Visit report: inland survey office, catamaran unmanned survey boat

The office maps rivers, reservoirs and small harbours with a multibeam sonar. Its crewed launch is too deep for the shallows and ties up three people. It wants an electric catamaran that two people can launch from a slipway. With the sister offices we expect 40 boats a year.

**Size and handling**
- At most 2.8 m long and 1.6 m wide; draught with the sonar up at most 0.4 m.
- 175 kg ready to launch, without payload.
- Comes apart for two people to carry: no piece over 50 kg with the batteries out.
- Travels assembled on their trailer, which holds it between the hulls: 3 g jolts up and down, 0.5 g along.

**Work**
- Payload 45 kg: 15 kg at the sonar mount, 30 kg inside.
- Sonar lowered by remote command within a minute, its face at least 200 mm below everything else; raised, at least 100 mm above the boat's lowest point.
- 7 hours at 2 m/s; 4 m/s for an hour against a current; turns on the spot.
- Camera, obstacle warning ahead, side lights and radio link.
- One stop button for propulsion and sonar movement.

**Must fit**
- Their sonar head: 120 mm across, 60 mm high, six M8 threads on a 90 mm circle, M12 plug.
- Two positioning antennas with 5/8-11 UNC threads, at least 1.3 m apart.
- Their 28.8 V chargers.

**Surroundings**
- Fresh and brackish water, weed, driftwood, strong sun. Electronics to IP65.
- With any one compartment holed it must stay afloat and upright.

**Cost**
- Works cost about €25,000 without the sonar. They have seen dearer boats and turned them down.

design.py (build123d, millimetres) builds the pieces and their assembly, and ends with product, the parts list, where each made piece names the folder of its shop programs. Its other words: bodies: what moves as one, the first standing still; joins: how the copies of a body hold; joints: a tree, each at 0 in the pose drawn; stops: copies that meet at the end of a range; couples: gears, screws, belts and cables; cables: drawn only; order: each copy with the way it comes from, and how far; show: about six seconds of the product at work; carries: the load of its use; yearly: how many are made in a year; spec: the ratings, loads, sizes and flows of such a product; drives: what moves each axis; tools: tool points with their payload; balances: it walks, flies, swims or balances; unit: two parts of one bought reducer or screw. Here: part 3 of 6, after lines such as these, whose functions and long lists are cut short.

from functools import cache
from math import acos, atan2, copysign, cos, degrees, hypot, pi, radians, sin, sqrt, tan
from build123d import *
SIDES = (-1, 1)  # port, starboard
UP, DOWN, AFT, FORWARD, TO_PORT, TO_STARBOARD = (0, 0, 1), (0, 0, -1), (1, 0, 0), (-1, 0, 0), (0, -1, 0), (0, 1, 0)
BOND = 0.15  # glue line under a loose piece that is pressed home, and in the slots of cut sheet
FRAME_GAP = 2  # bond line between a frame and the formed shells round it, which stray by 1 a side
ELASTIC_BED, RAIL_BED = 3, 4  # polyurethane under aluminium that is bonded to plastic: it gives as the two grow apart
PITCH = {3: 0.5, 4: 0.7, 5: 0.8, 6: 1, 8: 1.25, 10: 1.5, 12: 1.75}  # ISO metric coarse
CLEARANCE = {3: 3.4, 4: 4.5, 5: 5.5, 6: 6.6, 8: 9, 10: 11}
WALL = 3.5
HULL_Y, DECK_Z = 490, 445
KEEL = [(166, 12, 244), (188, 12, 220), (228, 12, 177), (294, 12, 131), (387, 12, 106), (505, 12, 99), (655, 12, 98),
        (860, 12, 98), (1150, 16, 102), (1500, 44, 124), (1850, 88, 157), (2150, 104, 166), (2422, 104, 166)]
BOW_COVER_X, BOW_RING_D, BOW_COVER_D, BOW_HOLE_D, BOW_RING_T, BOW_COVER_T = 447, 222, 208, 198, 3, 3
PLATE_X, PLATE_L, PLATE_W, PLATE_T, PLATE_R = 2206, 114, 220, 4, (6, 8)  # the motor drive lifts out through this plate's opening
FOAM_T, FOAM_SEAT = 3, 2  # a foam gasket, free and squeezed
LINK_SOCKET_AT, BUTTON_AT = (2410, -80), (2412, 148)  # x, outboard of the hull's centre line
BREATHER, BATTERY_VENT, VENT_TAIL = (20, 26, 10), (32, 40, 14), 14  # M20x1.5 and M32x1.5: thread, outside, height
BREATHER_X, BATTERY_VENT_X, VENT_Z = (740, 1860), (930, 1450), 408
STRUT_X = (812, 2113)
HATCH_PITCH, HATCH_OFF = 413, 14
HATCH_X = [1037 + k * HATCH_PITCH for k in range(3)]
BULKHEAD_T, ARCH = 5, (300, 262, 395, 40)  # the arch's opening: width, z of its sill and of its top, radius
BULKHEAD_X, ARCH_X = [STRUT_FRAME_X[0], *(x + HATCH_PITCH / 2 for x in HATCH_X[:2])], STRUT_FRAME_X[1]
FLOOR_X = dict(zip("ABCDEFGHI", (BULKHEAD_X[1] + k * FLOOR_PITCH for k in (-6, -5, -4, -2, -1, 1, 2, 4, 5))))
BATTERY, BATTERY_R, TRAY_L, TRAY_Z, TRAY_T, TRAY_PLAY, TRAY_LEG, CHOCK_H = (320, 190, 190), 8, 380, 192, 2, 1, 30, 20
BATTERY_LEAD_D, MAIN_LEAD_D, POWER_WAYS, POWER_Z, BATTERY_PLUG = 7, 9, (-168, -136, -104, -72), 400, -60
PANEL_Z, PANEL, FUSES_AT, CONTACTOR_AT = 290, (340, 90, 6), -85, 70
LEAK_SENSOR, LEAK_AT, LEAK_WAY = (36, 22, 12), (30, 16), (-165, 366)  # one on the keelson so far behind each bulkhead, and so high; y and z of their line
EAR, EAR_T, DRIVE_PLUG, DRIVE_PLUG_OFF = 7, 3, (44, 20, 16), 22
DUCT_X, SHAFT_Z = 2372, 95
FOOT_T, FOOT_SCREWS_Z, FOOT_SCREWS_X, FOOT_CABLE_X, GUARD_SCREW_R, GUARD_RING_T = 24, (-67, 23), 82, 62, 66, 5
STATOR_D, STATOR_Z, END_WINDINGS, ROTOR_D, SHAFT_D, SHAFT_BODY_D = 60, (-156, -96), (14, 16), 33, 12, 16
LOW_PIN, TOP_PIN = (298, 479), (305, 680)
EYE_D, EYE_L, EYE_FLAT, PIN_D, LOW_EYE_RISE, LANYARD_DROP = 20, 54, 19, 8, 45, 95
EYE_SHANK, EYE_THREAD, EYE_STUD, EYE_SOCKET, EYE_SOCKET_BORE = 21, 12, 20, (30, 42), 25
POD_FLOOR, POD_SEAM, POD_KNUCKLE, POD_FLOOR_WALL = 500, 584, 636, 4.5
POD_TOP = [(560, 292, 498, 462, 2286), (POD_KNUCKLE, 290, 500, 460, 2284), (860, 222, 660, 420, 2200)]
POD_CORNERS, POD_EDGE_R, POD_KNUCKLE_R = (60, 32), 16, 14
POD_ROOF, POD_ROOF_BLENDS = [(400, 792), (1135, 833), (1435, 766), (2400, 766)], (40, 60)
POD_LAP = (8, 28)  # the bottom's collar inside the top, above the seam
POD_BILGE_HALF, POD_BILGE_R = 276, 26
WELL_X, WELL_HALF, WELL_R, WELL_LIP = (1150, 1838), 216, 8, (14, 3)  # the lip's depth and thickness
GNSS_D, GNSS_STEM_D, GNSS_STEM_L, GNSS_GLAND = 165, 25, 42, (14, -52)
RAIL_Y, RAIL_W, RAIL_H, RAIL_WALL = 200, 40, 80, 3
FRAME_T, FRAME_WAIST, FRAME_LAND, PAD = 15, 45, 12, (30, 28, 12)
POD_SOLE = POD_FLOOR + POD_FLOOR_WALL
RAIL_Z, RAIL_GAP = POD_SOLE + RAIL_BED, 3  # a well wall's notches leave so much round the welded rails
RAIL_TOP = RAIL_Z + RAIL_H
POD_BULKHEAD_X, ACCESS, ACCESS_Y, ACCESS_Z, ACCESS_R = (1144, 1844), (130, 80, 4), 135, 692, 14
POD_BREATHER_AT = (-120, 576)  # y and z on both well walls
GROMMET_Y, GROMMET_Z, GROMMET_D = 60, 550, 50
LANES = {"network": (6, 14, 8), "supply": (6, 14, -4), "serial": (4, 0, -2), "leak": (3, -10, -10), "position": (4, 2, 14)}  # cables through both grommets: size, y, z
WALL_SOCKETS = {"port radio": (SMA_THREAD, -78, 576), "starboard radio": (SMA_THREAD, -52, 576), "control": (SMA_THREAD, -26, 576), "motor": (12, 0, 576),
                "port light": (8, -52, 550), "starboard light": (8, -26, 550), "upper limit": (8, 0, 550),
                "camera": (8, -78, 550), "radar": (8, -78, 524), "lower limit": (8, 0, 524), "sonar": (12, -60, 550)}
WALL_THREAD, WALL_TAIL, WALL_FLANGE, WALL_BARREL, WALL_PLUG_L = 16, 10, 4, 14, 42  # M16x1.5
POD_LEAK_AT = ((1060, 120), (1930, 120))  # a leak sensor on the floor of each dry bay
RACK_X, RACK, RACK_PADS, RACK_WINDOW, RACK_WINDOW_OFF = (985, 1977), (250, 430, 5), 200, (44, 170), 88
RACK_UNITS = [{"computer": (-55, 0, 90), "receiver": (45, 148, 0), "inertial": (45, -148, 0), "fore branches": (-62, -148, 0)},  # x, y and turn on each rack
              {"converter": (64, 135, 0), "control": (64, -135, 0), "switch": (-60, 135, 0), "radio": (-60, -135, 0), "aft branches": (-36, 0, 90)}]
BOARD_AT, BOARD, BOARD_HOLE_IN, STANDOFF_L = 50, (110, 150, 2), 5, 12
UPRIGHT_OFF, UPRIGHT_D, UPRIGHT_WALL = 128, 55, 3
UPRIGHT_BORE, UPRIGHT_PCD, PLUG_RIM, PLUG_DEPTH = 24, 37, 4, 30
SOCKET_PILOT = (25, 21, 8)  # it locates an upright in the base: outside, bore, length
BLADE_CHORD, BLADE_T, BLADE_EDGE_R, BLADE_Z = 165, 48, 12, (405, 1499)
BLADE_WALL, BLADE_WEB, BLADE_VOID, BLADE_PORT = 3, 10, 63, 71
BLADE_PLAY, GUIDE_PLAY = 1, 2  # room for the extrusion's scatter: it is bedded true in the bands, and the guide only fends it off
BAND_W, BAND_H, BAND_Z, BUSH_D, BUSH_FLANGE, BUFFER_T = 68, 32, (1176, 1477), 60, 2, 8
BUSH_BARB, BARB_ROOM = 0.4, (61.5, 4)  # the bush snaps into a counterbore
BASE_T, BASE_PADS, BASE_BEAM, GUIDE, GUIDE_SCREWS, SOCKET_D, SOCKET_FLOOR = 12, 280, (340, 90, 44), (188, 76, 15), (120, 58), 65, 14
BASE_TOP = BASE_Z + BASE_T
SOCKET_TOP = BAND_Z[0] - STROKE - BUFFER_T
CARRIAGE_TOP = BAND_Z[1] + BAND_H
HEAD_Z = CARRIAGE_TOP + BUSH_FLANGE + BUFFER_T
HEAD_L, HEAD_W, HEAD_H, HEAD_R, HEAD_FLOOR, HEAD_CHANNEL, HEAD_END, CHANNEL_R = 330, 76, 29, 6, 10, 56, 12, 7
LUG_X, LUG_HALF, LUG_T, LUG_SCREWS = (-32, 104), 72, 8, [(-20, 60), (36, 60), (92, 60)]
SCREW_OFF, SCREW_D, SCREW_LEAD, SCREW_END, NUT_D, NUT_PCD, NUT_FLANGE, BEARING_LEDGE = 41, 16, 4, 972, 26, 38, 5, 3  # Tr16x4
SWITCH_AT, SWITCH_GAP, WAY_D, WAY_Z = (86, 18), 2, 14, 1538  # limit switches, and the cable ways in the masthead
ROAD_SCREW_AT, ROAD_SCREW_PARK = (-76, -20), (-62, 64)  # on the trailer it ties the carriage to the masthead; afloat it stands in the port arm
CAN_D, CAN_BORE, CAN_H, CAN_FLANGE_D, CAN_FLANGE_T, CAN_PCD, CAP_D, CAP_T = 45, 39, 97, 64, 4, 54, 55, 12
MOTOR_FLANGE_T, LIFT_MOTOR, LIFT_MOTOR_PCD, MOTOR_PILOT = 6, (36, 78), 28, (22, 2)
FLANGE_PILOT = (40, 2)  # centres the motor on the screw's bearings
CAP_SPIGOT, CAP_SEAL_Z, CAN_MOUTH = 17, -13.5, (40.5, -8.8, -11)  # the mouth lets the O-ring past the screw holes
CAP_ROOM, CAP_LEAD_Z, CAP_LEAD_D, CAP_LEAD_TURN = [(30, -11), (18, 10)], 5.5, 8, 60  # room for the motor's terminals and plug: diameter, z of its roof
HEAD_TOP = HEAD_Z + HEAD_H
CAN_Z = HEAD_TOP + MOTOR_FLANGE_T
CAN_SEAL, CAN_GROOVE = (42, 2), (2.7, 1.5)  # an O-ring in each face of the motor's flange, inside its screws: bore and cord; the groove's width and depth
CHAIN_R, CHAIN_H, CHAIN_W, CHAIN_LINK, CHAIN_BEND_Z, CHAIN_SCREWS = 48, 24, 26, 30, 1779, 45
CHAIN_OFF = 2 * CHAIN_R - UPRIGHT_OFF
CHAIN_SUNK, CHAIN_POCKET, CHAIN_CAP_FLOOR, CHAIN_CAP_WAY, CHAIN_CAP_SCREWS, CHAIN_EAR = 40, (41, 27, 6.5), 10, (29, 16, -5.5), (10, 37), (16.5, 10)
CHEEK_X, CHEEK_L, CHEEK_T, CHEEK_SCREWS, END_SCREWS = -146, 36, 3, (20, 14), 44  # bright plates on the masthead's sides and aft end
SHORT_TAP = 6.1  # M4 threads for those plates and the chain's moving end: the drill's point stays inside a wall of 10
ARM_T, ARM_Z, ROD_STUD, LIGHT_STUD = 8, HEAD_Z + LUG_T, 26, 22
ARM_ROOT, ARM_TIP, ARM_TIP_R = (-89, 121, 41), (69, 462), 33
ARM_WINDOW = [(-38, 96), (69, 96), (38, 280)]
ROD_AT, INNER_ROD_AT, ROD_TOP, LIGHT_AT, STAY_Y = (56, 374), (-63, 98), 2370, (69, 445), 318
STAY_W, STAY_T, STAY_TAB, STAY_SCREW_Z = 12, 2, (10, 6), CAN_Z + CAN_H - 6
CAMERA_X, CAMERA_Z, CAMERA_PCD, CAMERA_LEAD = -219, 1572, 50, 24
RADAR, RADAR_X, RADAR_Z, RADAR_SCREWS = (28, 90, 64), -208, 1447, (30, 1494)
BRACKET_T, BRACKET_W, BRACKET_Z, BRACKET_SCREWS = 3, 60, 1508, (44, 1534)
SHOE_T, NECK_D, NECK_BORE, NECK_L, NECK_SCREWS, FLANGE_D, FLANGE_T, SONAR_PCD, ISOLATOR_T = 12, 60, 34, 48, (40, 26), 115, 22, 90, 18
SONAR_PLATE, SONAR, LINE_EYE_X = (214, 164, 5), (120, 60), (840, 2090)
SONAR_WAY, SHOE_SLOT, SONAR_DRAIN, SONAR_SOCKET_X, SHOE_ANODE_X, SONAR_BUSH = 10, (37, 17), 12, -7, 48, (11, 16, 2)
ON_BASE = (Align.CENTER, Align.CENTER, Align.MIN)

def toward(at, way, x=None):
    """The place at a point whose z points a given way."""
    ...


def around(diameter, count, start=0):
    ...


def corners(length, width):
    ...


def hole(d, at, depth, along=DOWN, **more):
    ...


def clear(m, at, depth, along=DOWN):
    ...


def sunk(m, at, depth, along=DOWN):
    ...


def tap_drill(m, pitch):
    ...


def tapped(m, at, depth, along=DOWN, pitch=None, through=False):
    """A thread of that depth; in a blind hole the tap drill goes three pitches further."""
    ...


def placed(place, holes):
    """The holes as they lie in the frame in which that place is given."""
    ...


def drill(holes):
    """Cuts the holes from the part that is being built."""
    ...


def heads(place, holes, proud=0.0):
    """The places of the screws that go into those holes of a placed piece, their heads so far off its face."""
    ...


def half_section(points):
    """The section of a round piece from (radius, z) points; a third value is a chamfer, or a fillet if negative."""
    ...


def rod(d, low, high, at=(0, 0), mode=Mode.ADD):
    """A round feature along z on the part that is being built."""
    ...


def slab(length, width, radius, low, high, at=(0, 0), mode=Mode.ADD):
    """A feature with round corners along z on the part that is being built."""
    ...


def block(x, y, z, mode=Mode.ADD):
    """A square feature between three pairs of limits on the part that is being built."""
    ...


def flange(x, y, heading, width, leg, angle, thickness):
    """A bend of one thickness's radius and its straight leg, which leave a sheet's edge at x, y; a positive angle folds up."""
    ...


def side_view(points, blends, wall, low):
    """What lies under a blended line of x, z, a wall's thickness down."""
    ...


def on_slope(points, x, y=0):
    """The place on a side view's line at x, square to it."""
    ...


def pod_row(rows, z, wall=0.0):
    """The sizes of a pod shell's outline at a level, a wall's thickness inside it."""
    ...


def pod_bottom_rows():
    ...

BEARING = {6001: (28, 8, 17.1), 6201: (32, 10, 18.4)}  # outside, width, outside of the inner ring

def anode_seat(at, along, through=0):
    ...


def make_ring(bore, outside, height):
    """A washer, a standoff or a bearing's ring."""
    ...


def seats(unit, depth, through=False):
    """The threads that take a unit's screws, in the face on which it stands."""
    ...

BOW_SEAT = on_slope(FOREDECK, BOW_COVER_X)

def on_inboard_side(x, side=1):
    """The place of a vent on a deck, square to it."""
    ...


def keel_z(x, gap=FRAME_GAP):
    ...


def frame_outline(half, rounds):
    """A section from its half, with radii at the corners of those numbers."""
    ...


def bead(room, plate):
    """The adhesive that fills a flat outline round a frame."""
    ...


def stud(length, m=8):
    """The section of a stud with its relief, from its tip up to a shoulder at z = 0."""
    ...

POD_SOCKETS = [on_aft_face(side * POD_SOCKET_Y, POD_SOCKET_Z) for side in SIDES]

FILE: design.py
RAIL_X = (STRUT_X[0] + FRAME_T / 2, STRUT_X[1] - FRAME_T / 2)
RAIL_VENT = [hole(4, (RACK_X[0], 0, RAIL_H), RAIL_WALL + 1)]  # for welding; it opens into the dry bay


@cache
def make_pod_rail():
    with BuildPart() as rail:
        block(RAIL_X, (-RAIL_W / 2, RAIL_W / 2), (0, RAIL_H))
        block(RAIL_X, (RAIL_WALL - RAIL_W / 2, RAIL_W / 2 - RAIL_WALL), (RAIL_WALL, RAIL_H - RAIL_WALL), Mode.SUBTRACT)
        drill(RAIL_VENT)
    return rail.part


@cache
def make_rail_bed():
    with BuildPart() as bed:
        block(RAIL_X, (-RAIL_W / 2, RAIL_W / 2), (BOND - RAIL_BED, 0))
    return bed.part


LOW_WAY = Vector(1, 0).rotate(Axis.Z, 180 - LOW_EYE_RISE)
LOW_SEAT, TOP_SEAT = Vector(*LOW_PIN) + LOW_WAY * EYE_L, Vector(TOP_PIN[0] - EYE_L, TOP_PIN[1])


@cache
def make_cross_frame():
    """As it lies flat, y up. The eyes' sockets are welded into its notches."""
    (across, length), corner = EYE_SOCKET, LOW_SEAT + LOW_WAY * 6
    foot, outer, inner, top = POD_SOLE + FRAME_GAP, TOP_SEAT.X - 3, TOP_SEAT.X - length - FRAME_LAND, TOP_SEAT.Y + across / 2 + FRAME_LAND
    rise, beside_rail = corner.Y - foot, RAIL_Y - RAIL_W / 2 - 6
    half = [(corner.X - rise, foot), (corner.X + rise, corner.Y + rise), (corner.X + rise, POD_SEAM), (outer, top - 60), (outer, top), (inner, top),
            (inner, RAIL_TOP + 30), (beside_rail, RAIL_TOP + 6), (beside_rail - 60, foot + FRAME_WAIST)]
    outline = frame_outline(half, dict.fromkeys(range(2, len(half)), 5))
    with BuildPart() as plate:
        with BuildSketch():
            add(outline)
            with Locations([Location((side * seat.X, seat.Y), -side * turn) for side in SIDES for seat, turn in ((LOW_SEAT, LOW_EYE_RISE), (TOP_SEAT, 0))]):
                Rectangle(2 * length, across + 0.2, mode=Mode.SUBTRACT)
        extrude(amount=FRAME_T / 2, both=True)
    return plate.part


PAD_HOLE = [tapped(8, (0, 0, PAD[2]), PAD[2], through=True)]


@cache
def make_pad():
    with BuildPart() as pad:
        slab(*PAD[:2], 3, 0, PAD[2])
        drill(PAD_HOLE)
    return pad.part


def pod_section(k, gap, round_rails):
    """The pod's inside at a well wall, so far off its shells and its rails. It steps out over the bottom's collar to the top."""
    inside = [pod_row(POD_TOP, row[0] - WALL / 4, WALL + gap)[:5] for row in POD_TOP]
    low = lambda z: (pod_row(pod_bottom_rows(), z, POD_FLOOR_WALL + gap)[1], z)
    high = lambda z: (pod_row(inside, z)[1], z)
    collar = POD_SEAM + POD_LAP[1] + gap
    roof = min(on_slope(POD_ROOF, POD_BULKHEAD_X[k] + side * BULKHEAD_T / 2).position.Z for side in SIDES) - WALL - gap
    half = [low(POD_SOLE + gap), low(POD_SEAM + POD_LAP[0]), low(collar), high(collar), high(inside[1][0]), high(roof)]
    outline = frame_outline(half, {0: POD_BILGE_R - POD_FLOOR_WALL - gap, -2: POD_KNUCKLE_R - WALL - gap, -1: POD_EDGE_R - WALL + 0.5 - gap})
    with BuildSketch() as section:
        add(outline)
        with Locations([(side * RAIL_Y, RAIL_Z) for side in SIDES]):
            Rectangle(RAIL_W + 2 * round_rails, 2 * (RAIL_H + round_rails), mode=Mode.SUBTRACT)
    return section.sketch


def wall_holes(k):
    """The threads of the sockets and the breather in the fore or the aft well wall."""
    seats = [(WALL_THREAD, y, z) for name, (_, y, z) in WALL_SOCKETS.items() if k == (name != "sonar")] + [(BREATHER[0], *POD_BREATHER_AT)]
    return [tapped(m, (y, z, BULKHEAD_T / 2), BULKHEAD_T, pitch=1.5, through=True) for m, y, z in seats]


ACCESS_SCREWS = [(i * (ACCESS[0] / 2 + 8), j * (ACCESS[1] / 2 + 8)) for i in (-1, 0, 1) for j in (-1, 0, 1) if i or j]


def pod_bulkhead(k):
    """As it lies flat, y up."""
    outline = pod_section(k, FRAME_GAP, RAIL_GAP)
    with BuildPart() as plate:
        with BuildSketch():
            add(outline)
            with Locations((GROMMET_Y, GROMMET_Z)):
                Circle(GROMMET_D / 2, mode=Mode.SUBTRACT)
            if k:
                with Locations([(side * ACCESS_Y, ACCESS_Z) for side in SIDES]):
                    RectangleRounded(*ACCESS[:2], 10, mode=Mode.SUBTRACT)
                    with Locations(ACCESS_SCREWS):
                        Circle(CLEARANCE[4] / 2, mode=Mode.SUBTRACT)
        extrude(amount=BULKHEAD_T / 2, both=True)
        drill(wall_holes(k))
    return plate.part


def make_fore_well_wall():
    return pod_bulkhead(0)


def make_aft_well_wall():
    return pod_bulkhead(1)


def make_wall_adhesive(k):
    """It seals a well wall to both shells, and round the rails down to their beds."""
    return bead(pod_section(k, BOND, 0), pod_section(k, FRAME_GAP, RAIL_GAP))


@cache
def make_well_lip():
    """As it lies flat, y up. It hangs under the roof along the well's side."""
    depth, thickness = WELL_LIP
    roof, under_lip = (Plane.XZ.to_local_coords(side_view(POD_ROOF, POD_ROOF_BLENDS, WALL + BOND + drop, 400)) for drop in (0, depth))
    with BuildPart() as lip:
        extrude(roof - under_lip, amount=thickness / 2, both=True)
        block(WELL_X, (POD_KNUCKLE, POD_TOP[-1][0]), (-thickness, thickness), Mode.INTERSECT)
    return lip.part


ACCESS_HOLES = [clear(4, (*at, ACCESS[2]), ACCESS[2]) for at in ACCESS_SCREWS]


@cache
def make_access_panel():
    with BuildPart() as panel:
        slab(ACCESS[0] + 32, ACCESS[1] + 32, ACCESS_R, 0, ACCESS[2])
        drill(ACCESS_HOLES)
    return panel.part


@cache
def make_access_gasket():
    """Its holes grip the screws, so that no water creeps along them."""
    with BuildPart() as gasket:
        slab(ACCESS[0] + 32, ACCESS[1] + 32, ACCESS_R, 0, FOAM_T)
        slab(*ACCESS[:2], 10, 0, FOAM_T, mode=Mode.SUBTRACT)
        drill([hole(4, (*at, FOAM_T), FOAM_T) for at in ACCESS_SCREWS])
    return gasket.part


@cache
def make_grommet():
    """Its membrane closes round each cable that pierces it."""
    r, half = GROMMET_D / 2, BULKHEAD_T / 2
    with BuildPart() as grommet:
        revolve(half_section([(0, half - 1), (r - 3, half - 1), (r - 3, -half - 2), (r + 1.5, -half - 2), (r + 1.5, -half), (r, -half), (r, half), (r + 4, half),
                              (r + 4, half + 2), (0, half + 2)]))
        drill([hole(d, (*at, half + 2), BULKHEAD_T) for d, *at in LANES.values()])
    return grommet.part


RACK_SCREWS = [clear(8, (*at, RACK[2]), RACK[2]) for at in corners(RACK_PADS, 2 * RAIL_Y)]
BOARD_HOLES = [hole(3.2, (*at, BOARD[2]), BOARD[2]) for at in corners(BOARD[0] - 2 * BOARD_HOLE_IN, BOARD[1] - 2 * BOARD_HOLE_IN)]
STANDOFF_HOLES = [hole(4.2, (h["at"][0] + BOARD_AT, h["at"][1], RACK[2]), RACK[2] + 1) for h in BOARD_HOLES]


def on_rack(k, unit):
    x, y, turn = RACK_UNITS[k][unit]
    return Location((x, y, RACK[2]), (0, 0, turn))

def rack_holes(k):
    return [h for unit in RACK_UNITS[k] for h in placed(on_rack(k, unit), seats(unit, RACK[2], True))] + (STANDOFF_HOLES if k else [])


def rack(k):
    with BuildPart() as plate:
        slab(*RACK[:2], 20, 0, RACK[2])
        slab(*RACK_WINDOW, 10, 0, RACK[2], (-SIDES[k] * RACK_WINDOW_OFF, 0), Mode.SUBTRACT)  # the cables drop through it
        drill(RACK_SCREWS + rack_holes(k))
    return plate.part


def make_fore_rack():
    return rack(0)


def make_aft_rack():
    return rack(1)


# The board's plugs: x, y on the board
BOARD_PLUGS = {"port": (46, -38), "starboard": (46, 38), "stop": (46, 0), "converter": (8, 66), "control": (8, -66),
               "motor": (-46, 46), "limits": (-46, 15), "lights": (-46, -15), "data": (-46, -46), "leaks": (-22, -66)}


def make_control_board():
    with BuildPart() as board:
        Box(*BOARD, align=ON_BASE)
        drill(BOARD_HOLES)
    return board.part


GNSS_THREAD, GNSS_THREAD_L, GNSS_STUD = 15.875, 16, 18  # 5/8-11 UNC, the surveyor's pole thread


@cache
def make_gnss_stem():
    r, top = GNSS_THREAD / 2, GNSS_STEM_L + GNSS_THREAD_L
    with BuildPart() as stem:
        revolve(half_section([*stud(GNSS_STUD), (GNSS_STEM_D / 2, 0, 0.5), (GNSS_STEM_D / 2, GNSS_STEM_L, 0.5), (r - 1.6, GNSS_STEM_L), (r - 1.6, GNSS_STEM_L + 4),
                              (r, GNSS_STEM_L + 4), (r, top, 1.4), (0, top)]))
    return stem.part


GNSS_PLUG, TNC_THREAD, TNC_PLUG = (-34, 2), 11.11, (15, -6, 9)  # x and z of the antenna's TNC socket; 7/16-28 UNEF; its plug's outside, and z of its ends


@cache
def make_gnss_antenna():
    r = GNSS_D / 2
    with BuildPart() as dish:
        with BuildSketch(Plane.XZ):
            with BuildLine():
                crown = RadiusArc((r - 3, 34), (0, 47), -250)
                Polyline(crown @ 1, (0, 20), (GNSS_THREAD / 2, 20), (GNSS_THREAD / 2, 0), (22, 0), (26, 10), (r - 6, 21), (r, 24), (r, 31), crown @ 0)
            make_face()
        revolve()
        rod(TNC_THREAD, GNSS_PLUG[1], 18, (GNSS_PLUG[0], 0))
    return dish.part


@cache
def make_antenna_plug():
    (outside, low, high), r, seat = TNC_PLUG, TNC_THREAD / 2, GNSS_PLUG[1]
    with BuildPart() as plug:
        revolve(half_section([(0, low), (r - 1, low), (outside / 2, seat - 3), (outside / 2, high, 0.5), (r, high), (r, seat), (0, seat)]))
    return plug.part


# ---------------------------------------------------------------- lift
UPRIGHTS = [side * UPRIGHT_OFF for side in SIDES]
UPRIGHT_Z = (BASE_TOP + SOCKET_FLOOR, HEAD_Z - PLUG_RIM)
UPRIGHT_SCREWS = around(UPRIGHT_PCD, 4, 45)
BASE_SCREWS = [clear(8, (*at, BASE_T), BASE_T) for at in corners(BASE_PADS, 2 * RAIL_Y)]
SOCKET_SCREWS = [clear(6, (x + u, v, 0), BASE_T, UP) for x in UPRIGHTS for u, v in UPRIGHT_SCREWS]
GUIDE_SEATS = [tapped(5, (*at, BASE_T), BASE_T, through=True) for at in corners(*GUIDE_SCREWS)]
GUIDE_HOLES = [clear(5, (*at, GUIDE[2]), GUIDE[2]) for at in corners(*GUIDE_SCREWS)]
GUIDE_SWITCH = [tapped(8, (*SWITCH_AT, GUIDE[2]), GUIDE[2], pitch=1, through=True)]
PILOT_HOLES = [hole(SOCKET_PILOT[0] - 0.25, (x, 0, BASE_T), BASE_T + 2, ream=SOCKET_PILOT[0]) for x in UPRIGHTS]
BASE_HOLES = [*BASE_SCREWS, *SOCKET_SCREWS, *GUIDE_SEATS, *PILOT_HOLES, clear(8, (*SWITCH_AT, BASE_T), BASE_T)]
SOCKET_HOLES = [tapped(6, (*at, 0), SOCKET_FLOOR, UP, through=True) for at in UPRIGHT_SCREWS]
PLUG_HOLES = [tapped(6, (*at, 0), 14) for at in UPRIGHT_SCREWS]


def foil(play=0.0):
    """The blade's outline: two flat arcs between its round edges."""
    centre, half, edge = BLADE_CHORD / 2 - BLADE_EDGE_R, BLADE_T / 2 + play, BLADE_EDGE_R + play
    lean = 2 * atan2(half - edge, centre)
    x, y = centre + edge * sin(lean), edge * cos(lean)
    with BuildSketch() as outline:
        with BuildLine():
            for side in SIDES:
                ThreePointArc((-x, side * y), (0, side * half), (x, side * y))
                ThreePointArc((side * x, -y), (side * (centre + edge), 0), (side * x, y))
        make_face()
    return outline.sketch


def make_lift_base():
    length, width, bearer = BASE_BEAM
    with BuildPart() as base:
        with BuildSketch() as outline:
            Rectangle(length, width)
            with GridLocations(BASE_PADS, 0, 2, 1):
                Rectangle(bearer, 2 * RAIL_Y + PAD[1])
            fillet(outline.vertices(), 3.5)
        extrude(amount=BASE_T)
        extrude(foil(GUIDE_PLAY + 1.5), amount=BASE_T, mode=Mode.SUBTRACT)
        drill(BASE_HOLES)
    return base.part


def make_blade_guide():
    with BuildPart() as guide:
        slab(*GUIDE[:2], 8, 0, GUIDE[2])
        extrude(foil(GUIDE_PLAY), amount=GUIDE[2], mode=Mode.SUBTRACT)
        drill(GUIDE_HOLES + GUIDE_SWITCH)
    return guide.part


@cache
def make_upright_socket():
    top, bore = SOCKET_TOP - BASE_TOP, UPRIGHT_D / 2 + 0.1
    with BuildPart() as socket:
        pilot, way, tip = SOCKET_PILOT[0] / 2 - 0.02, SOCKET_PILOT[1] / 2, -SOCKET_PILOT[2]
        revolve(half_section([(way, tip, 0.5), (pilot, tip, 0.5), (pilot, 0), (SOCKET_D / 2 - 0.5, 0, 0.5), (SOCKET_D / 2 - 0.5, top, 0.5), (bore, top, 1),
                              (bore, SOCKET_FLOOR), (way, SOCKET_FLOOR, 1)]))
        drill(SOCKET_HOLES)
    return socket.part


@cache
def make_upright():
    return make_ring(UPRIGHT_D - 2 * UPRIGHT_WALL, UPRIGHT_D, UPRIGHT_Z[1] - UPRIGHT_Z[0])


def plug_outside(depth):
    rim, spigot = UPRIGHT_D / 2 - 0.1, UPRIGHT_D / 2 - UPRIGHT_WALL - 0.15
    return [(rim, 0, 0.5), (rim, -PLUG_RIM), (spigot, -PLUG_RIM), (spigot, -depth, 1)]


def make_upright_plug():
    with BuildPart() as plug:
        revolve(half_section([(UPRIGHT_BORE / 2, 0, 1), *plug_outside(PLUG_DEPTH), (UPRIGHT_BORE / 2, -PLUG_DEPTH, 1)]))
        drill(PLUG_HOLES)
    return plug.part


CHAIN_CAP_DEPTH = CHAIN_SUNK + CHAIN_CAP_FLOOR
CHAIN_CAP = [(0, 0), *plug_outside(CHAIN_CAP_DEPTH), (0, -CHAIN_CAP_DEPTH)]
CHAIN_CAP_HOLES = [*(tapped(5, (*at, 0), 12) for at in corners(*CHAIN_CAP_SCREWS)),
                   *(tapped(4, (CHAIN_EAR[0], side * CHAIN_EAR[1] / 2, -CHAIN_CAP_DEPTH), CHAIN_CAP_FLOOR, UP, through=True) for side in SIDES)]


def make_chain_cap():
    """The fore upright's cap. The sonar's lead rises through its floor into the chain, those of camera and radar ahead of it."""
    length, width, middle = CHAIN_CAP_WAY
    with BuildPart() as cap:
        revolve(half_section(CHAIN_CAP))
        slab(*CHAIN_POCKET, -CHAIN_SUNK, 0, mode=Mode.SUBTRACT)
        slab(length, width, CHAIN_POCKET[2], -CHAIN_CAP_DEPTH, 0, (middle, 0), Mode.SUBTRACT)
        drill(CHAIN_CAP_HOLES)
    return cap.part


def make_chain_cap_bush():
    (length, width, middle), radius = CHAIN_CAP_WAY, CHAIN_POCKET[2]
    with BuildPart() as bush:
        for grown, low, high in ((0.1, 0, CHAIN_CAP_FLOOR - 0.5), (2, -1.5, 0)):
            slab(length + 2 * grown, width + 2 * grown, radius + grown, low, high, (middle, 0))
        slab(length - 2, width - 2, radius - 1, -1.5, CHAIN_CAP_FLOOR, (middle, 0), Mode.SUBTRACT)
    return bush.part


@cache
def make_buffer():
    return make_ring(UPRIGHT_D + 0.3, SOCKET_D, BUFFER_T)


BLADE_L = BLADE_Z[1] - BLADE_Z[0]
BAND_SCREW_Z = (BAND_H / 2, (BLADE_Z[1] - BAND_Z[1]) / 2)
BLADE_PORTS = [side * BLADE_PORT for side in SIDES]
BLADE_HOLES = [
    *(tapped(6, (0, side * BLADE_T / 2, band + z - BLADE_Z[0]), 13, (0, -side, 0)) for band, z in zip(BAND_Z, BAND_SCREW_Z) for side in SIDES),
    *(tapped(8, (x, 0, z), 20, way, through=True) for x in BLADE_PORTS for z, way in ((0, UP), (BLADE_L, DOWN))),
]


def blade_section():
    outside, inside = foil(), foil(-BLADE_WALL)
    with BuildSketch() as voids:
        add(inside)
        Rectangle(2 * BLADE_VOID, BLADE_T, mode=Mode.INTERSECT)
        Rectangle(BLADE_WEB, BLADE_T, mode=Mode.SUBTRACT)
        fillet(voids.vertices(), 3)
    with BuildSketch() as section:
        add(outside)
        add(voids.sketch, mode=Mode.SUBTRACT)
        with Locations([(x, 0) for x in BLADE_PORTS]):
            Circle(tap_drill(8, PITCH[8]) / 2, mode=Mode.SUBTRACT)
    return section.sketch


def make_blade():
    with BuildPart() as blade:
        extrude(blade_section(), amount=BLADE_L)
        drill(BLADE_HOLES)
    return blade.part


BAND_L = 2 * UPRIGHT_OFF + BAND_W
CARRIAGE_POCKET = BLADE_Z[1] - BAND_Z[1]
NUT_SCREWS = around(NUT_PCD, 4, 45)
CHAIN_EARS = [side * CHAIN_SCREWS / 2 for side in SIDES]
CARRIAGE_ENDS = [sunk(8, (x, 0, BAND_H), BAND_H - CARRIAGE_POCKET) for x in BLADE_PORTS]
CARRIAGE_THREADS = [*(tapped(5, (SCREW_OFF + x, y, BAND_H), BAND_H - CARRIAGE_POCKET, through=True) for x, y in NUT_SCREWS),
                    *(tapped(4, (CHAIN_OFF, y, BAND_H), SHORT_TAP) for y in CHAIN_EARS),
                    tapped(8, (*ROAD_SCREW_AT, BAND_H), 14)]
CARRIAGE_WAYS = [hole(NUT_D + 0.2, (SCREW_OFF, 0, BAND_H), BAND_H), hole(18, (CHAIN_OFF, 0, BAND_H), BAND_H)]


def band_screws(k):
    return [sunk(6, (0, side * BAND_W / 2, BAND_SCREW_Z[k]), (BAND_W - BLADE_T) / 2 + 1, (0, -side, 0)) for side in SIDES]


def band(k, pocket, holes=()):
    with BuildPart() as part:
        with BuildSketch():
            SlotOverall(BAND_L, BAND_W)
            with Locations([(x, 0) for x in UPRIGHTS]):
                Circle(BUSH_D / 2, mode=Mode.SUBTRACT)
        extrude(amount=BAND_H)
        extrude(foil(BLADE_PLAY), amount=pocket, mode=Mode.SUBTRACT)
        for x in UPRIGHTS:
            rod(BARB_ROOM[0], 0, BARB_ROOM[1], (x, 0), Mode.SUBTRACT)
        drill([*band_screws(k), *holes])
    return part.part


@cache
def make_blade_bedding():
    """The resin between the blade and a band, about the band's screws; it cures while a jig holds the blade true to the bushes."""
    with BuildPart() as resin:
        extrude(foil(BLADE_PLAY - 0.05), amount=CARRIAGE_POCKET / 2, both=True)
        extrude(foil(0.05), amount=CARRIAGE_POCKET / 2, both=True, mode=Mode.SUBTRACT)
        drill([clear(6, (0, -BLADE_T, 0), 2 * BLADE_T, TO_STARBOARD)])
    return resin.part


def make_mid_band():
    return band(0, BAND_H)


def make_carriage():
    return band(1, CARRIAGE_POCKET, CARRIAGE_ENDS + CARRIAGE_THREADS + CARRIAGE_WAYS)


@cache
def make_slide_bush():
    bore, seat, barb, catch, top = UPRIGHT_D / 2 + 0.2, BUSH_D / 2 + 0.04, BUSH_D / 2 + BUSH_BARB, BARB_ROOM[1] - 0.2, BAND_H + BUSH_FLANGE
    with BuildPart() as bush:
        revolve(half_section([(bore, 0.5, 0.5), (seat - 0.5, 0.5), (barb, catch - 1), (barb, catch), (seat, catch), (seat, BAND_H), (SOCKET_D / 2, BAND_H), (SOCKET_D / 2, top),
                              (bore, top, 0.5)]))
    return bush.part


HEAD_D, HEAD_BEARING_W, _ = BEARING[6001]
LOCK_NUT_Z = BEARING_LEDGE + 2 * HEAD_BEARING_W
PILOT_FLOOR = HEAD_H - FLANGE_PILOT[1] - 0.5
CHAIN_FIXED = UPRIGHTS[0]
CHAIN_WINDOW = (CHAIN_H + 12, HEAD_CHANNEL, CHANNEL_R)
CHAIN_SLOT = (CHAIN_POCKET[0] + 3, CHAIN_W + 2, CHAIN_POCKET[2], (CHAIN_FIXED - 1.5, 0))
HEAD_POCKETS = [(HEAD_END - HEAD_L / 2, SCREW_OFF - CAN_FLANGE_D / 2), (SCREW_OFF + CAN_FLANGE_D / 2, HEAD_L / 2 - HEAD_END)]
CAN_SCREWS = around(CAN_PCD, 4, 45)
HEAD_SCREWS = [sunk(6, (UPRIGHT_OFF + x, y, HEAD_FLOOR), HEAD_FLOOR) for x, y in UPRIGHT_SCREWS]
CHAIN_CAP_SEATS = [clear(5, (CHAIN_FIXED + x, y, HEAD_FLOOR), HEAD_FLOOR) for x, y in corners(*CHAIN_CAP_SCREWS)]
CHEEK_HOLES = [clear(4, (*at, CHEEK_T), CHEEK_T) for at in corners(*CHEEK_SCREWS)]
END_HOLES = [clear(4, (side * END_SCREWS / 2, 0, CHEEK_T), CHEEK_T) for side in SIDES]
CHEEKS = [toward((CHEEK_X, side * HEAD_W / 2, HEAD_H / 2), (0, side, 0), AFT) for side in SIDES]
END_PLATE = toward((HEAD_L / 2, 0, HEAD_H / 2), AFT, TO_STARBOARD)
HEAD_TOP_HOLES = [
    *(tapped(4, (SCREW_OFF + x, y, HEAD_H), 12) for x, y in CAN_SCREWS),
    *(tapped(5, (x, side * y, LUG_T), LUG_T, through=True) for x, y in LUG_SCREWS for side in SIDES),
    tapped(8, (*SWITCH_AT, HEAD_FLOOR), HEAD_FLOOR, pitch=1, through=True),
    clear(8, (*ROAD_SCREW_AT, HEAD_FLOOR), HEAD_FLOOR),
]
ARM_WAYS = [hole(WAY_D, (UPRIGHT_OFF, side * HEAD_W / 2, WAY_Z - HEAD_Z), (HEAD_W - HEAD_CHANNEL) / 2 + 1, (0, -side, 0)) for side in SIDES]
HEAD_SIDE_HOLES = [
    *ARM_WAYS,
    hole(WAY_D, (-HEAD_L / 2, 0, WAY_Z - HEAD_Z), HEAD_END + 1, AFT),
    *(tapped(5, (-HEAD_L / 2, side * BRACKET_SCREWS[0] / 2, BRACKET_SCREWS[1] - HEAD_Z), HEAD_END + 1, AFT, through=True) for side in SIDES),
    *(seat for place, holes in (*((cheek, CHEEK_HOLES) for cheek in CHEEKS), (END_PLATE, END_HOLES))
      for seat in placed(place, [tapped(4, (*h["at"][:2], 0), SHORT_TAP) for h in holes])),
]


def head_outline():
    with BuildSketch() as outline:
        RectangleRounded(HEAD_L, HEAD_W, HEAD_R)
        with Locations((sum(LUG_X) / 2, 0)):
            Rectangle(LUG_X[1] - LUG_X[0], 2 * LUG_HALF)
        fillet(outline.vertices().filter_by_position(Axis.X, LUG_X[0] - 1, LUG_X[1] + 1), CHANNEL_R)
    return outline.sketch


def make_masthead():
    with BuildPart() as head:
        slab(HEAD_L, HEAD_W, HEAD_R, 0, HEAD_H)
        extrude(head_outline(), amount=LUG_T)
        for front, back in HEAD_POCKETS:
            slab(back - front, HEAD_CHANNEL, CHANNEL_R, HEAD_FLOOR, HEAD_H, ((front + back) / 2, 0), Mode.SUBTRACT)
        slab(*CHAIN_WINDOW, 0, HEAD_FLOOR, (CHAIN_OFF, 0), Mode.SUBTRACT)
        slab(*CHAIN_SLOT[:3], 0, HEAD_FLOOR, CHAIN_SLOT[3], Mode.SUBTRACT)
        rod(UPRIGHT_BORE - 2, 0, HEAD_FLOOR, (UPRIGHT_OFF, 0), Mode.SUBTRACT)
        for d, low in ((HEAD_D - 4, 0), (HEAD_D, BEARING_LEDGE), (FLANGE_PILOT[0], PILOT_FLOOR)):
            rod(d, low, HEAD_H, (SCREW_OFF, 0), Mode.SUBTRACT)
        drill(HEAD_SCREWS + CHAIN_CAP_SEATS + HEAD_TOP_HOLES + HEAD_SIDE_HOLES)
    return head.part


def head_plate(length, holes):
    with BuildPart() as plate:
        slab(length, HEAD_H, 2, 0, CHEEK_T)
        drill(holes)
    return plate.part


@cache
def make_cheek_plate():
    return head_plate(CHEEK_L, CHEEK_HOLES)


def make_end_plate():
    return head_plate(HEAD_W, END_HOLES)


TANG, TANG_Z, STEADY_L = 4, HEAD_TOP - 2, 14
STEADY_Z = SCREW_END - STEADY_L
STEADY_CLIP_Z = STEADY_Z - 1.1


def make_lead_screw():
    """Its ends come machined: below a journal with a clip's groove; above a bearing seat, an M12x1 thread and a slot for the motor's tang."""
    with BuildPart() as screw:
        revolve(half_section([(0, STEADY_CLIP_Z - 2), (5, STEADY_CLIP_Z - 2, 0.5), (5, STEADY_CLIP_Z), (4, STEADY_CLIP_Z), (4, STEADY_Z), (5, STEADY_Z), (5, SCREW_END),
                              (SCREW_D / 2, SCREW_END), (SCREW_D / 2, HEAD_Z + BEARING_LEDGE), (SHAFT_D / 2, HEAD_Z + BEARING_LEDGE),
                              (SHAFT_D / 2, TANG_Z), (5.3, TANG_Z), (5.3, CAN_Z - 2.5, 0.5), (0, CAN_Z - 2.5)]))
        block((-TANG / 2 - 0.05, TANG / 2 + 0.05), (-6, 6), (TANG_Z, CAN_Z), Mode.SUBTRACT)
    return screw.part


NUT_HOLES = [clear(5, (*at, NUT_FLANGE), NUT_FLANGE) for at in NUT_SCREWS]


def make_lead_nut():
    with BuildPart() as nut:
        revolve(half_section([(SCREW_D / 2 + 0.1, -30), (NUT_D / 2, -30, 1), (NUT_D / 2, 0), (24, 0), (24, NUT_FLANGE), (SCREW_D / 2 + 0.1, NUT_FLANGE)]))
        block((-21, 21), (-24, 24), (-30, NUT_FLANGE), Mode.INTERSECT)
        drill(NUT_HOLES)
    return nut.part


def make_steady_bush():
    with BuildPart() as bush:
        revolve(half_section([(4.96, 0, 0.5), (16, 0, 2), (16, STEADY_L, 2), (4.96, STEADY_L, 0.5)]))
    return bush.part


def make_bearing_spacer():
    """It lies between the motor's flange and the bearings' outer rings."""
    bore, outside, height = HEAD_D / 2 - 2.4, HEAD_D / 2 - 0.05, HEAD_H - FLANGE_PILOT[1] - LOCK_NUT_Z
    with BuildPart() as spacer:
        revolve(half_section([(bore, 0), (outside, 0, 0.4), (outside, height, 0.4), (bore, height)]))
    return spacer.part


MOTOR_SCREWS = [sunk(3, (*at, -FLANGE_PILOT[1]), MOTOR_FLANGE_T + FLANGE_PILOT[1], UP) for at in around(LIFT_MOTOR_PCD, 4)]
MOTOR_FLANGE_HOLES = MOTOR_SCREWS + [clear(4, (*at, MOTOR_FLANGE_T), MOTOR_FLANGE_T) for at in CAN_SCREWS]
MOTOR_THREADS = [tapped(3, (*h["at"][:2], 0), 6, UP) for h in MOTOR_SCREWS]
STAY_SCREWS = [clear(4, (0, side * CAN_D / 2, STAY_SCREW_Z - CAN_Z), 5, (0, -side, 0)) for side in SIDES]
CAN_FLANGE_HOLES = [clear(4, (*at, CAN_FLANGE_T), CAN_FLANGE_T) for at in CAN_SCREWS]
CAN_HOLES = [*CAN_FLANGE_HOLES, *STAY_SCREWS]
CAP_LEAD_WAY = Vector(AFT).rotate(Axis.Z, CAP_LEAD_TURN)
CAP_HOLES = [*(tapped(4, (0, side * CAN_MOUTH[0] / 2, STAY_SCREW_Z - CAN_Z - CAN_H), 7, (0, -side, 0)) for side in SIDES),
             hole(CAP_LEAD_D, CAP_LEAD_WAY * CAP_D / 2 + (0, 0, CAP_LEAD_Z), CAP_D / 2 - 6, -CAP_LEAD_WAY)]


CAN_GROOVE_D = [sum(CAN_SEAL) + side * CAN_GROOVE[0] for side in SIDES]
CAN_SEAL_Z = (CAN_GROOVE[1] / 2, MOTOR_FLANGE_T - CAN_GROOVE[1] / 2)


def motor_flange_section():
    seat, floor = MOTOR_PILOT[0] / 2 + 0.03, MOTOR_FLANGE_T - MOTOR_PILOT[1] - 0.2
    pilot, tip = FLANGE_PILOT[0] / 2 - 0.02, -FLANGE_PILOT[1]
    return half_section([(7, tip), (pilot, tip, 0.5), (pilot, 0), (CAN_FLANGE_D / 2, 0, 0.5), (CAN_FLANGE_D / 2, MOTOR_FLANGE_T, 0.5), (seat, MOTOR_FLANGE_T, 0.5),
                         (seat, floor), (7, floor)])


def make_motor_flange():
    groove = make_ring(*CAN_GROOVE_D, CAN_GROOVE[1])
    with BuildPart() as part:
        revolve(motor_flange_section())
        with Locations([(0, 0, z - CAN_GROOVE[1] / 2) for z in CAN_SEAL_Z]):
            add(groove, mode=Mode.SUBTRACT)
        drill(MOTOR_FLANGE_HOLES)
    return part.part


def make_lift_motor():
    (d, length), (pilot, proud) = LIFT_MOTOR, MOTOR_PILOT
    with BuildPart() as motor:
        revolve(half_section([(4.05, -proud), (pilot / 2, -proud), (pilot / 2, 0), (d / 2, 0), (d / 2, length, 1), (0, length), (0, 12), (4.05, 12)]))
        drill(MOTOR_THREADS)
    return motor.part


def make_lift_motor_shaft():
    with BuildPart() as shaft:
        rod(8, TANG_Z + 0.5 - CAN_Z, 11.9)
        for side in SIDES:
            block((side * TANG / 2, side * 5), (-5, 5), (TANG_Z - CAN_Z, -2), Mode.SUBTRACT)
    return shaft.part


def make_motor_can():
    mouth, *cone = CAN_MOUTH
    with BuildPart() as can:
        revolve(half_section([(CAN_BORE / 2, 0, 0.5), (CAN_FLANGE_D / 2, 0, 0.5), (CAN_FLANGE_D / 2, CAN_FLANGE_T, 0.5), (CAN_D / 2, CAN_FLANGE_T),
                              (CAN_D / 2, CAN_H, 0.5), (mouth / 2, CAN_H, 0.3), (mouth / 2, CAN_H + cone[0]), (CAN_BORE / 2, CAN_H + cone[1])]))
        drill(CAN_HOLES)
    return can.part


def make_can_cap():
    spigot, root = CAN_BORE / 2 - 0.05, CAN_BORE / 2 - 1.55
    with BuildPart() as cap:
        collar, step = CAN_MOUTH[0] / 2 - 0.1, CAN_MOUTH[1]
        revolve(half_section([(0, CAP_T), (CAP_D / 2, CAP_T, 1.5), (CAP_D / 2, 0, 0.5), (collar, 0), (collar, step), (spigot, step - 0.7), (spigot, CAP_SEAL_Z + 1.4),
                              (root, CAP_SEAL_Z + 1.4), (root, CAP_SEAL_Z - 1.4), (spigot, CAP_SEAL_Z - 1.4), (spigot, -CAP_SPIGOT, 0.8), (0, -CAP_SPIGOT)]))
        for d, roof in CAP_ROOM:
            rod(d, -CAP_SPIGOT, roof, mode=Mode.SUBTRACT)
        drill(CAP_HOLES)
    return cap.part


LOWER_SWITCH_L, UPPER_SWITCH_L = 70, 32


@cache
def make_limit_switch(length):
    """Its sensing face lies at z = 0."""
    with BuildPart() as switch:
        revolve(half_section([(0, 0), (4, 0, 0.5), (4, -length, 0.5), (0, -length)]))
    return switch.part


@cache
def chain_link(length, bars=True):
    """Two cheeks with a bar across each edge, along z; the links at the ends are open."""
    with BuildPart() as link:
        Box(CHAIN_H, CHAIN_W, length)
        Box(CHAIN_H - 5, CHAIN_W - 7, length, mode=Mode.SUBTRACT)
        with Locations([(0, 0, side * length / 2) for side in SIDES]):
            Box(CHAIN_H, CHAIN_W - 7, length / 2 if bars else length, mode=Mode.SUBTRACT)
        with Locations([(0, side * CHAIN_W / 2, 0) for side in SIDES]):
            Cylinder(4, 2, rotation=(90, 0, 0), mode=Mode.SUBTRACT)
    return link.part


CHAIN_FEET = [(CHAIN_FIXED, HEAD_Z - CHAIN_SUNK), (CHAIN_OFF, CARRIAGE_TOP)]
CHAIN_HOLES = [*(clear(4, (CHAIN_FIXED + CHAIN_EAR[0], side * CHAIN_EAR[1] / 2, CHAIN_FEET[0][1] + EAR_T), EAR_T) for side in SIDES),
               *(clear(4, (CHAIN_OFF, y, CARRIAGE_TOP + EAR_T), EAR_T) for y in CHAIN_EARS)]


def chain_leg(k):
    """The links of the fixed or the moving leg, from its foot up."""
    x, foot = CHAIN_FEET[k]
    return [Pos(x, 0, foot + (n + 0.5) * CHAIN_LINK) * chain_link(CHAIN_LINK, n > 0) for n in range(round((CHAIN_BEND_Z - foot) / CHAIN_LINK))]


def make_cable_chain():
    turn, (x, z), (reach, pitch) = 36, CHAIN_FEET[0], CHAIN_EAR
    link = Pos(CHAIN_R * cos(radians(turn / 2)), 0, 0) * chain_link(2 * (CHAIN_R + CHAIN_H / 2) * sin(radians(turn / 2)))
    arch = [Location((CHAIN_OFF - CHAIN_R, 0, CHAIN_BEND_Z), (0, -(k + 0.5) * turn, 0)) * link for k in range(180 // turn)]
    links = chain_leg(0) + arch + chain_leg(1)[1:]
    with BuildPart() as chain:
        add(links)
        block((x + CHAIN_H / 2 - 2.5, x + CHAIN_H / 2), (-CHAIN_W / 2, CHAIN_W / 2), (z, z + EAR_T))  # the fixed end's foot, with its ear aft
        slab(10, pitch + 9, 3, z, z + EAR_T, (x + reach - 1.5, 0))
        drill(CHAIN_HOLES[:2])
    return chain.part


def make_chain_end():
    (x, z), link = CHAIN_FEET[1], chain_leg(1)[0]
    with BuildPart() as end:
        add(link)
        for side in SIDES:
            block((x - 6, x + 6), (side * (CHAIN_W / 2 - 1), side * (CHAIN_SCREWS / 2 + 4.5)), (z, z + EAR_T))
        drill(CHAIN_HOLES[2:])
    return end.part


ARM_SCREWS = [clear(5, (*at, ARM_T), ARM_T) for at in LUG_SCREWS]
STAY_SEAT = [clear(4, (SCREW_OFF, STAY_Y, ARM_T), ARM_T)]
ROAD_PARK = [tapped(8, (*ROAD_SCREW_PARK, ARM_T), ARM_T, through=True)]


def arm(rods, more=()):
    """An arm as it lies to starboard, with holes for N-type bulkhead bases and a light's M10 stud."""
    front, back, root = ARM_ROOT
    with BuildPart() as plate:
        with BuildSketch() as outline:
            with BuildLine():
                tip = CenterArc(ARM_TIP, ARM_TIP_R, 0, 180)
                Polyline(tip @ 1, (front, root), (back, root), tip @ 0)
            make_face()
            fillet(outline.vertices().group_by(Axis.Y)[0], 5)
            if INNER_ROD_AT in rods:
                with Locations(INNER_ROD_AT):
                    Circle(18)
            with BuildSketch(mode=Mode.SUBTRACT) as window:
                Polygon(*ARM_WINDOW, align=None)
                fillet(window.vertices(), 7)
        extrude(amount=ARM_T)
        drill([*ARM_SCREWS, *STAY_SEAT, *(hole(16.3, (*at, ARM_T), ARM_T) for at in rods), hole(10.3, (*LIGHT_AT, ARM_T), ARM_T), *more])
    return plate.part


def make_starboard_arm():
    return arm([ROD_AT, INNER_ROD_AT])


def make_port_arm():
    other = arm([ROD_AT], ROAD_PARK)
    with BuildPart() as plate:
        add(other)
        mirror(about=Plane.XZ, mode=Mode.REPLACE)
    return plate.part


# A stay starts at the screw in its foot, and rises along x to the motor can.
STAY_RUN, STAY_HIGH = STAY_Y - CAN_D / 2, STAY_SCREW_Z - ARM_Z - ARM_T
STAY_FOOT = (-8, 10)


def stay_leg():
    """The rise of a stay's long leg in degrees, and its length."""
    run, high = STAY_RUN - STAY_FOOT[1] - 2 * STAY_T, STAY_HIGH - STAY_TAB[0] - 2 * STAY_T
    return degrees(atan2(high, run)), hypot(run, high)


STAY_HOLES = [clear(4, (0, 0, STAY_T), STAY_T), clear(4, (STAY_RUN - STAY_T, 0, STAY_HIGH), STAY_T, AFT)]


@cache
def make_stay():
    rise, length = stay_leg()
    leg = flange(STAY_FOOT[1], 0, 0, STAY_W, length, rise, STAY_T)
    knee = Pos(STAY_FOOT[1], 0, 2 * STAY_T) * Rot(0, -rise, 0) * Pos(length, 0, -2 * STAY_T)
    tab = knee * flange(0, 0, 0, STAY_W, sum(STAY_TAB), 90 - rise, STAY_T)
    with BuildPart() as stay:
        block(STAY_FOOT, (-STAY_W / 2, STAY_W / 2), (0, STAY_T))
        add([leg, tab])
        drill(STAY_HOLES)
    return stay.part


@cache
def make_rod_antenna():
    top = ROD_TOP - ARM_Z - ARM_T
    with BuildPart() as antenna:
        revolve(half_section([(0, 80), (10, 80), (10, top - 20), (12, top - 20), (12, top, 2), (0, top)]))
    return antenna.part


@cache
def make_antenna_base():
    with BuildPart() as base:
        revolve(half_section([(0, -ROD_STUD), (8, -ROD_STUD, 1), (8, 0), (12, 0), (12, 14), (10.5, 14), (10.5, 24), (12, 24), (12, 80, 1), (0, 80)]))
    return base.part


def lens_sector():
    """The 112.5 degrees over which a side light shows, from dead ahead to just abaft the beam."""
    with BuildPart() as sector:
        revolve(half_section([(15, 10), (23, 10), (23, 44), (15, 44)]), revolution_arc=112.5)
    return sector.part


@cache
def make_light_body():
    sector = lens_sector()
    with BuildPart() as light:
        revolve(half_section([(0, -LIGHT_STUD), (5, -LIGHT_STUD, 0.8), (5, 0), (23, 0), (23, 58, 2), (0, 58)]))
        add(sector, mode=Mode.SUBTRACT)
    return light.part


@cache
def make_light_lens():
    return lens_sector()


# The bracket's web stands on the masthead's end; as it lies flat, x is up and z points forward.
BRACKET_WEB = (BRACKET_Z + 2 * BRACKET_T, CAMERA_Z - 2 * BRACKET_T)
SHELF_L = -HEAD_L / 2 - CAMERA_X + CAMERA_PCD / 2 + 6
RADAR_REACH = -HEAD_L / 2 - RADAR_X - RADAR[0] / 2
RADAR_TAB = BRACKET_Z - RADAR_SCREWS[1] + 6
CAMERA_SCREWS = around(CAMERA_PCD, 3, 180)
BRACKET_HOLES = [clear(5, (BRACKET_SCREWS[1], side * BRACKET_SCREWS[0] / 2, BRACKET_T), BRACKET_T) for side in SIDES]
SHELF_HOLES = [clear(4, (CAMERA_Z - BRACKET_T, y, -HEAD_L / 2 - CAMERA_X - x), BRACKET_T, AFT) for x, y in CAMERA_SCREWS]
TAB_HOLES = [clear(4, (RADAR_SCREWS[1], side * RADAR_SCREWS[0] / 2, RADAR_REACH), BRACKET_T) for side in SIDES]
BRACKET_WAYS = [hole(WAY_D, (WAY_Z, 0, BRACKET_T), BRACKET_T), hole(WAY_D, (CAMERA_Z - BRACKET_T, 0, -HEAD_L / 2 - CAMERA_X - CAMERA_LEAD), BRACKET_T, AFT)]


def make_sensor_bracket():
    reach = RADAR_REACH - 4 * BRACKET_T
    shelf = flange(BRACKET_WEB[1], 0, 0, BRACKET_W, SHELF_L - 2 * BRACKET_T, 90, BRACKET_T)
    stand_off = flange(BRACKET_WEB[0], 0, 180, BRACKET_W, reach, 90, BRACKET_T)
    tab = toward((BRACKET_Z, 0, reach + 2 * BRACKET_T), AFT, UP) * flange(0, 0, 0, BRACKET_W, RADAR_TAB, -90, BRACKET_T)
    with BuildPart() as bracket:
        block(BRACKET_WEB, (-BRACKET_W / 2, BRACKET_W / 2), (0, BRACKET_T))
        add([shelf, stand_off, tab])
        drill(BRACKET_HOLES + SHELF_HOLES + TAB_HOLES + BRACKET_WAYS)
    return bracket.part


@cache
def make_cable_bush():
    r = WAY_D / 2
    with BuildPart() as bush:
        revolve(half_section([(r - 1.2, -BRACKET_T), (r + 0.1, -BRACKET_T), (r + 0.1, 0), (r + 2.5, 0), (r + 2.5, 1.5), (r - 1.2, 1.5, -1)]))
    return bush.part


CAMERA_THREADS = [tapped(4, (*at, 0), 8, UP) for at in CAMERA_SCREWS]


def make_camera_base():
    with BuildPart() as base:
        revolve(half_section([(0, 0), (54, 0, -3), (54, 28, -4), (0, 28)]))
        drill(CAMERA_THREADS)
    return base.part


def make_camera_dome():
    with BuildPart() as dome:
        revolve(half_section([(0, 28), (40, 28), (40, 78, -39), (0, 78)]))
    return dome.part


RADAR_HOLES = [clear(4, (-RADAR[0] / 2, side * RADAR_SCREWS[0] / 2, RADAR_SCREWS[1] - RADAR_Z), RADAR[0], AFT) for side in SIDES]


def make_radar():
    with BuildPart() as radar:
        Box(*RADAR, align=ON_BASE)
        fillet(radar.edges(), 2)
        drill(RADAR_HOLES + [{**h, "d": 8, "depth": 4} for h in RADAR_HOLES])
    return radar.part


SHOE_SCREWS = [clear(8, (x, 0, 0), SHOE_T, UP) for x in BLADE_PORTS]
SHOE_HOLES = [sunk(6, (*at, SHOE_T), SHOE_T) for at in corners(*NECK_SCREWS)]
SONAR_SCREWS = around(SONAR_PCD, 6, 30)
FLANGE_HOLES = [hole(SONAR_BUSH[0], (*at, FLANGE_T), FLANGE_T) for at in SONAR_SCREWS]
SHOE_ANODE = [anode_seat((SHOE_ANODE_X, 0, 0), UP, SHOE_T)]
NECK_HOLES = [tapped(6, (*at, FLANGE_T + NECK_L), 15) for at in corners(*NECK_SCREWS)]
ISOLATOR_HOLES = [clear(8, (*at, ISOLATOR_T), ISOLATOR_T) for at in SONAR_SCREWS]
SONAR_THREADS = [tapped(8, (*at, 0), 18) for at in SONAR_SCREWS]
LINE_EYES = [side * (SONAR_PLATE[0] / 2 - 12) for side in SIDES]


def make_blade_shoe():
    with BuildPart() as shoe:
        extrude(foil(), amount=SHOE_T)
        with BuildSketch():  # it passes the sonar lead's plug, and lets the blade drain into the neck
            SlotOverall(*SHOE_SLOT)
        extrude(amount=SHOE_T, mode=Mode.SUBTRACT)
        drill(SHOE_SCREWS + SHOE_HOLES + SHOE_ANODE)
    return shoe.part


def make_sonar_neck():
    top = FLANGE_T + NECK_L
    with BuildPart() as neck:
        revolve(half_section([(NECK_BORE / 2, 0, 1), (FLANGE_D / 2, 0, 1), (FLANGE_D / 2, FLANGE_T, 2), (NECK_D / 2, FLANGE_T, -4), (NECK_D / 2, top, 1), (NECK_BORE / 2, top, 1)]))
        drill(FLANGE_HOLES + NECK_HOLES)
    return neck.part


def make_isolator():
    with BuildPart() as part:
        add(make_ring(NECK_BORE, SONAR_PCD + 18, ISOLATOR_T))
        drill(ISOLATOR_HOLES)
    return part.part

def make_sonar_plate():
    length, width, thickness = SONAR_PLATE
    with BuildPart() as plate:
        with BuildSketch() as outline:
            Polygon((length / 2 + 3, 0), (30, width / 2), (-30, width / 2), (-length / 2 - 3, 0), (-30, -width / 2), (30, -width / 2), align=None)
            fillet(outline.vertices(), 7)
            Rectangle(2 * BLADE_PORT, SONAR_DRAIN, mode=Mode.SUBTRACT)  # blade and neck drain through it, between isolator and sonar
        extrude(amount=thickness)
        drill([hole(NECK_BORE, (0, 0, thickness), thickness), *(clear(8, (*at, thickness), thickness) for at in SONAR_SCREWS),
               *(hole(15, (x, 0, thickness), thickness) for x in BLADE_PORTS), *(hole(5, (x, 0, thickness), thickness) for x in LINE_EYES)])
    return plate.part


@cache
def make_line_eye():
    with BuildPart() as eye:
        slab(36, 20, 6, 0, 2)
        with BuildSketch(Plane.YZ):
            with Locations((0, 5)):
                RectangleRounded(14, 9, 3)
                Circle(2.5, mode=Mode.SUBTRACT)
        extrude(amount=2, both=True)
    return eye.part


def make_sonar_head():
    with BuildPart() as head:
        revolve(half_section([(0, 0), (SONAR[0] / 2, 0, 2), (SONAR[0] / 2, -SONAR[1], -14), (0, -SONAR[1])]))
        rod(12, 0, WALL_BARREL, (SONAR_SOCKET_X, 0))  # its socket
        drill(SONAR_THREADS)
    return head.part


# ---------------------------------------------------------------- where the copies stand; port comes first
def at_hull(side, x, outboard, z):
    return Vector(x, side * (HULL_Y + outboard), z)


def on_hull(side, x, outboard, z):
    """A place in a hull whose +y is outboard."""
    return Location(at_hull(side, x, outboard, z), (0, 0, 90 - 90 * side))


def under(place, depth):
    return place * Location((0, 0, -depth), (180, 0, 0))


def tails(place, holes, grip):
    """The places of the nuts on the far side of those holes."""
    return [under(head, grip) for head in heads(place, holes)]


def of_all(places, find, *more):
    return [found for place in places for found in find(place, *more)]


def across_hulls(x):
    """The places of a frame in both hulls."""
    return [toward((x, side * HULL_Y, 0), (side, 0, 0), (0, side, 0)) for side in SIDES]


HULLS = [Pos(0, side * HULL_Y) for side in SIDES]
BULKHEADS = [across_hulls(x) for x in BULKHEAD_X]
FLOORS = {letter: across_hulls(x) for letter, x in FLOOR_X.items()}
GLANDS = [toward(at_hull(side, BULKHEAD_X[k] - BULKHEAD_T / 2, way, POWER_Z), FORWARD) for side in SIDES for k in (1, 2) for way in POWER_WAYS[:2 * k]]
LEAK_GLANDS = [toward(at_hull(side, x - BULKHEAD_T / 2, *LEAK_WAY), FORWARD) for side in SIDES for x in BULKHEAD_X[1:]]
TRAYS = [on_hull(side, x, HATCH_OFF, TRAY_Z) for side in SIDES for x in HATCH_X[:2]]
PANEL_X = BULKHEAD_X[2] + BULKHEAD_T / 2 + ELASTIC_BED
PANELS = [toward((PANEL_X, side * HULL_Y, PANEL_Z), AFT, (0, side, 0)) for side in SIDES]
LEAK_PLACES = [(x, -BULKHEAD_T / 2 - BOND, keel_z(x) + LEAK_AT[1]) for x in (x + LEAK_AT[0] for x in BULKHEAD_X)]
LEAK_SEATS = [*(toward(at_hull(side, *at), (0, -side, 0), AFT) for side in SIDES for at in LEAK_PLACES), *(Pos(*at, POD_SOLE + BOND) for at in POD_LEAK_AT)]
THRUSTER_FLOORS = [toward((DUCT_X + z, side * HULL_Y, 0), AFT, TO_STARBOARD) for side in SIDES for z in FOOT_SCREWS_Z]
HULL_BREATHERS, BATTERY_VENTS = ([hull * on_inboard_side(x, side) for side, hull in zip(SIDES, HULLS) for x in stations] for stations in (BREATHER_X, BATTERY_VENT_X))
SINKS = [under(Pos(PLATE_X, side * HULL_Y, KEEL[-1][2]), BOND) for side in SIDES]
PLATES = [Pos(PLATE_X, side * HULL_Y, DECK_Z) for side in SIDES]
BOW_SEATS = [hull * BOW_SEAT * Pos(0, 0, BOW_RING_T + BOND) for hull in HULLS]
LINK_SOCKETS = [on_hull(side, *LINK_SOCKET_AT, DECK_Z) for side in SIDES] + POD_SOCKETS
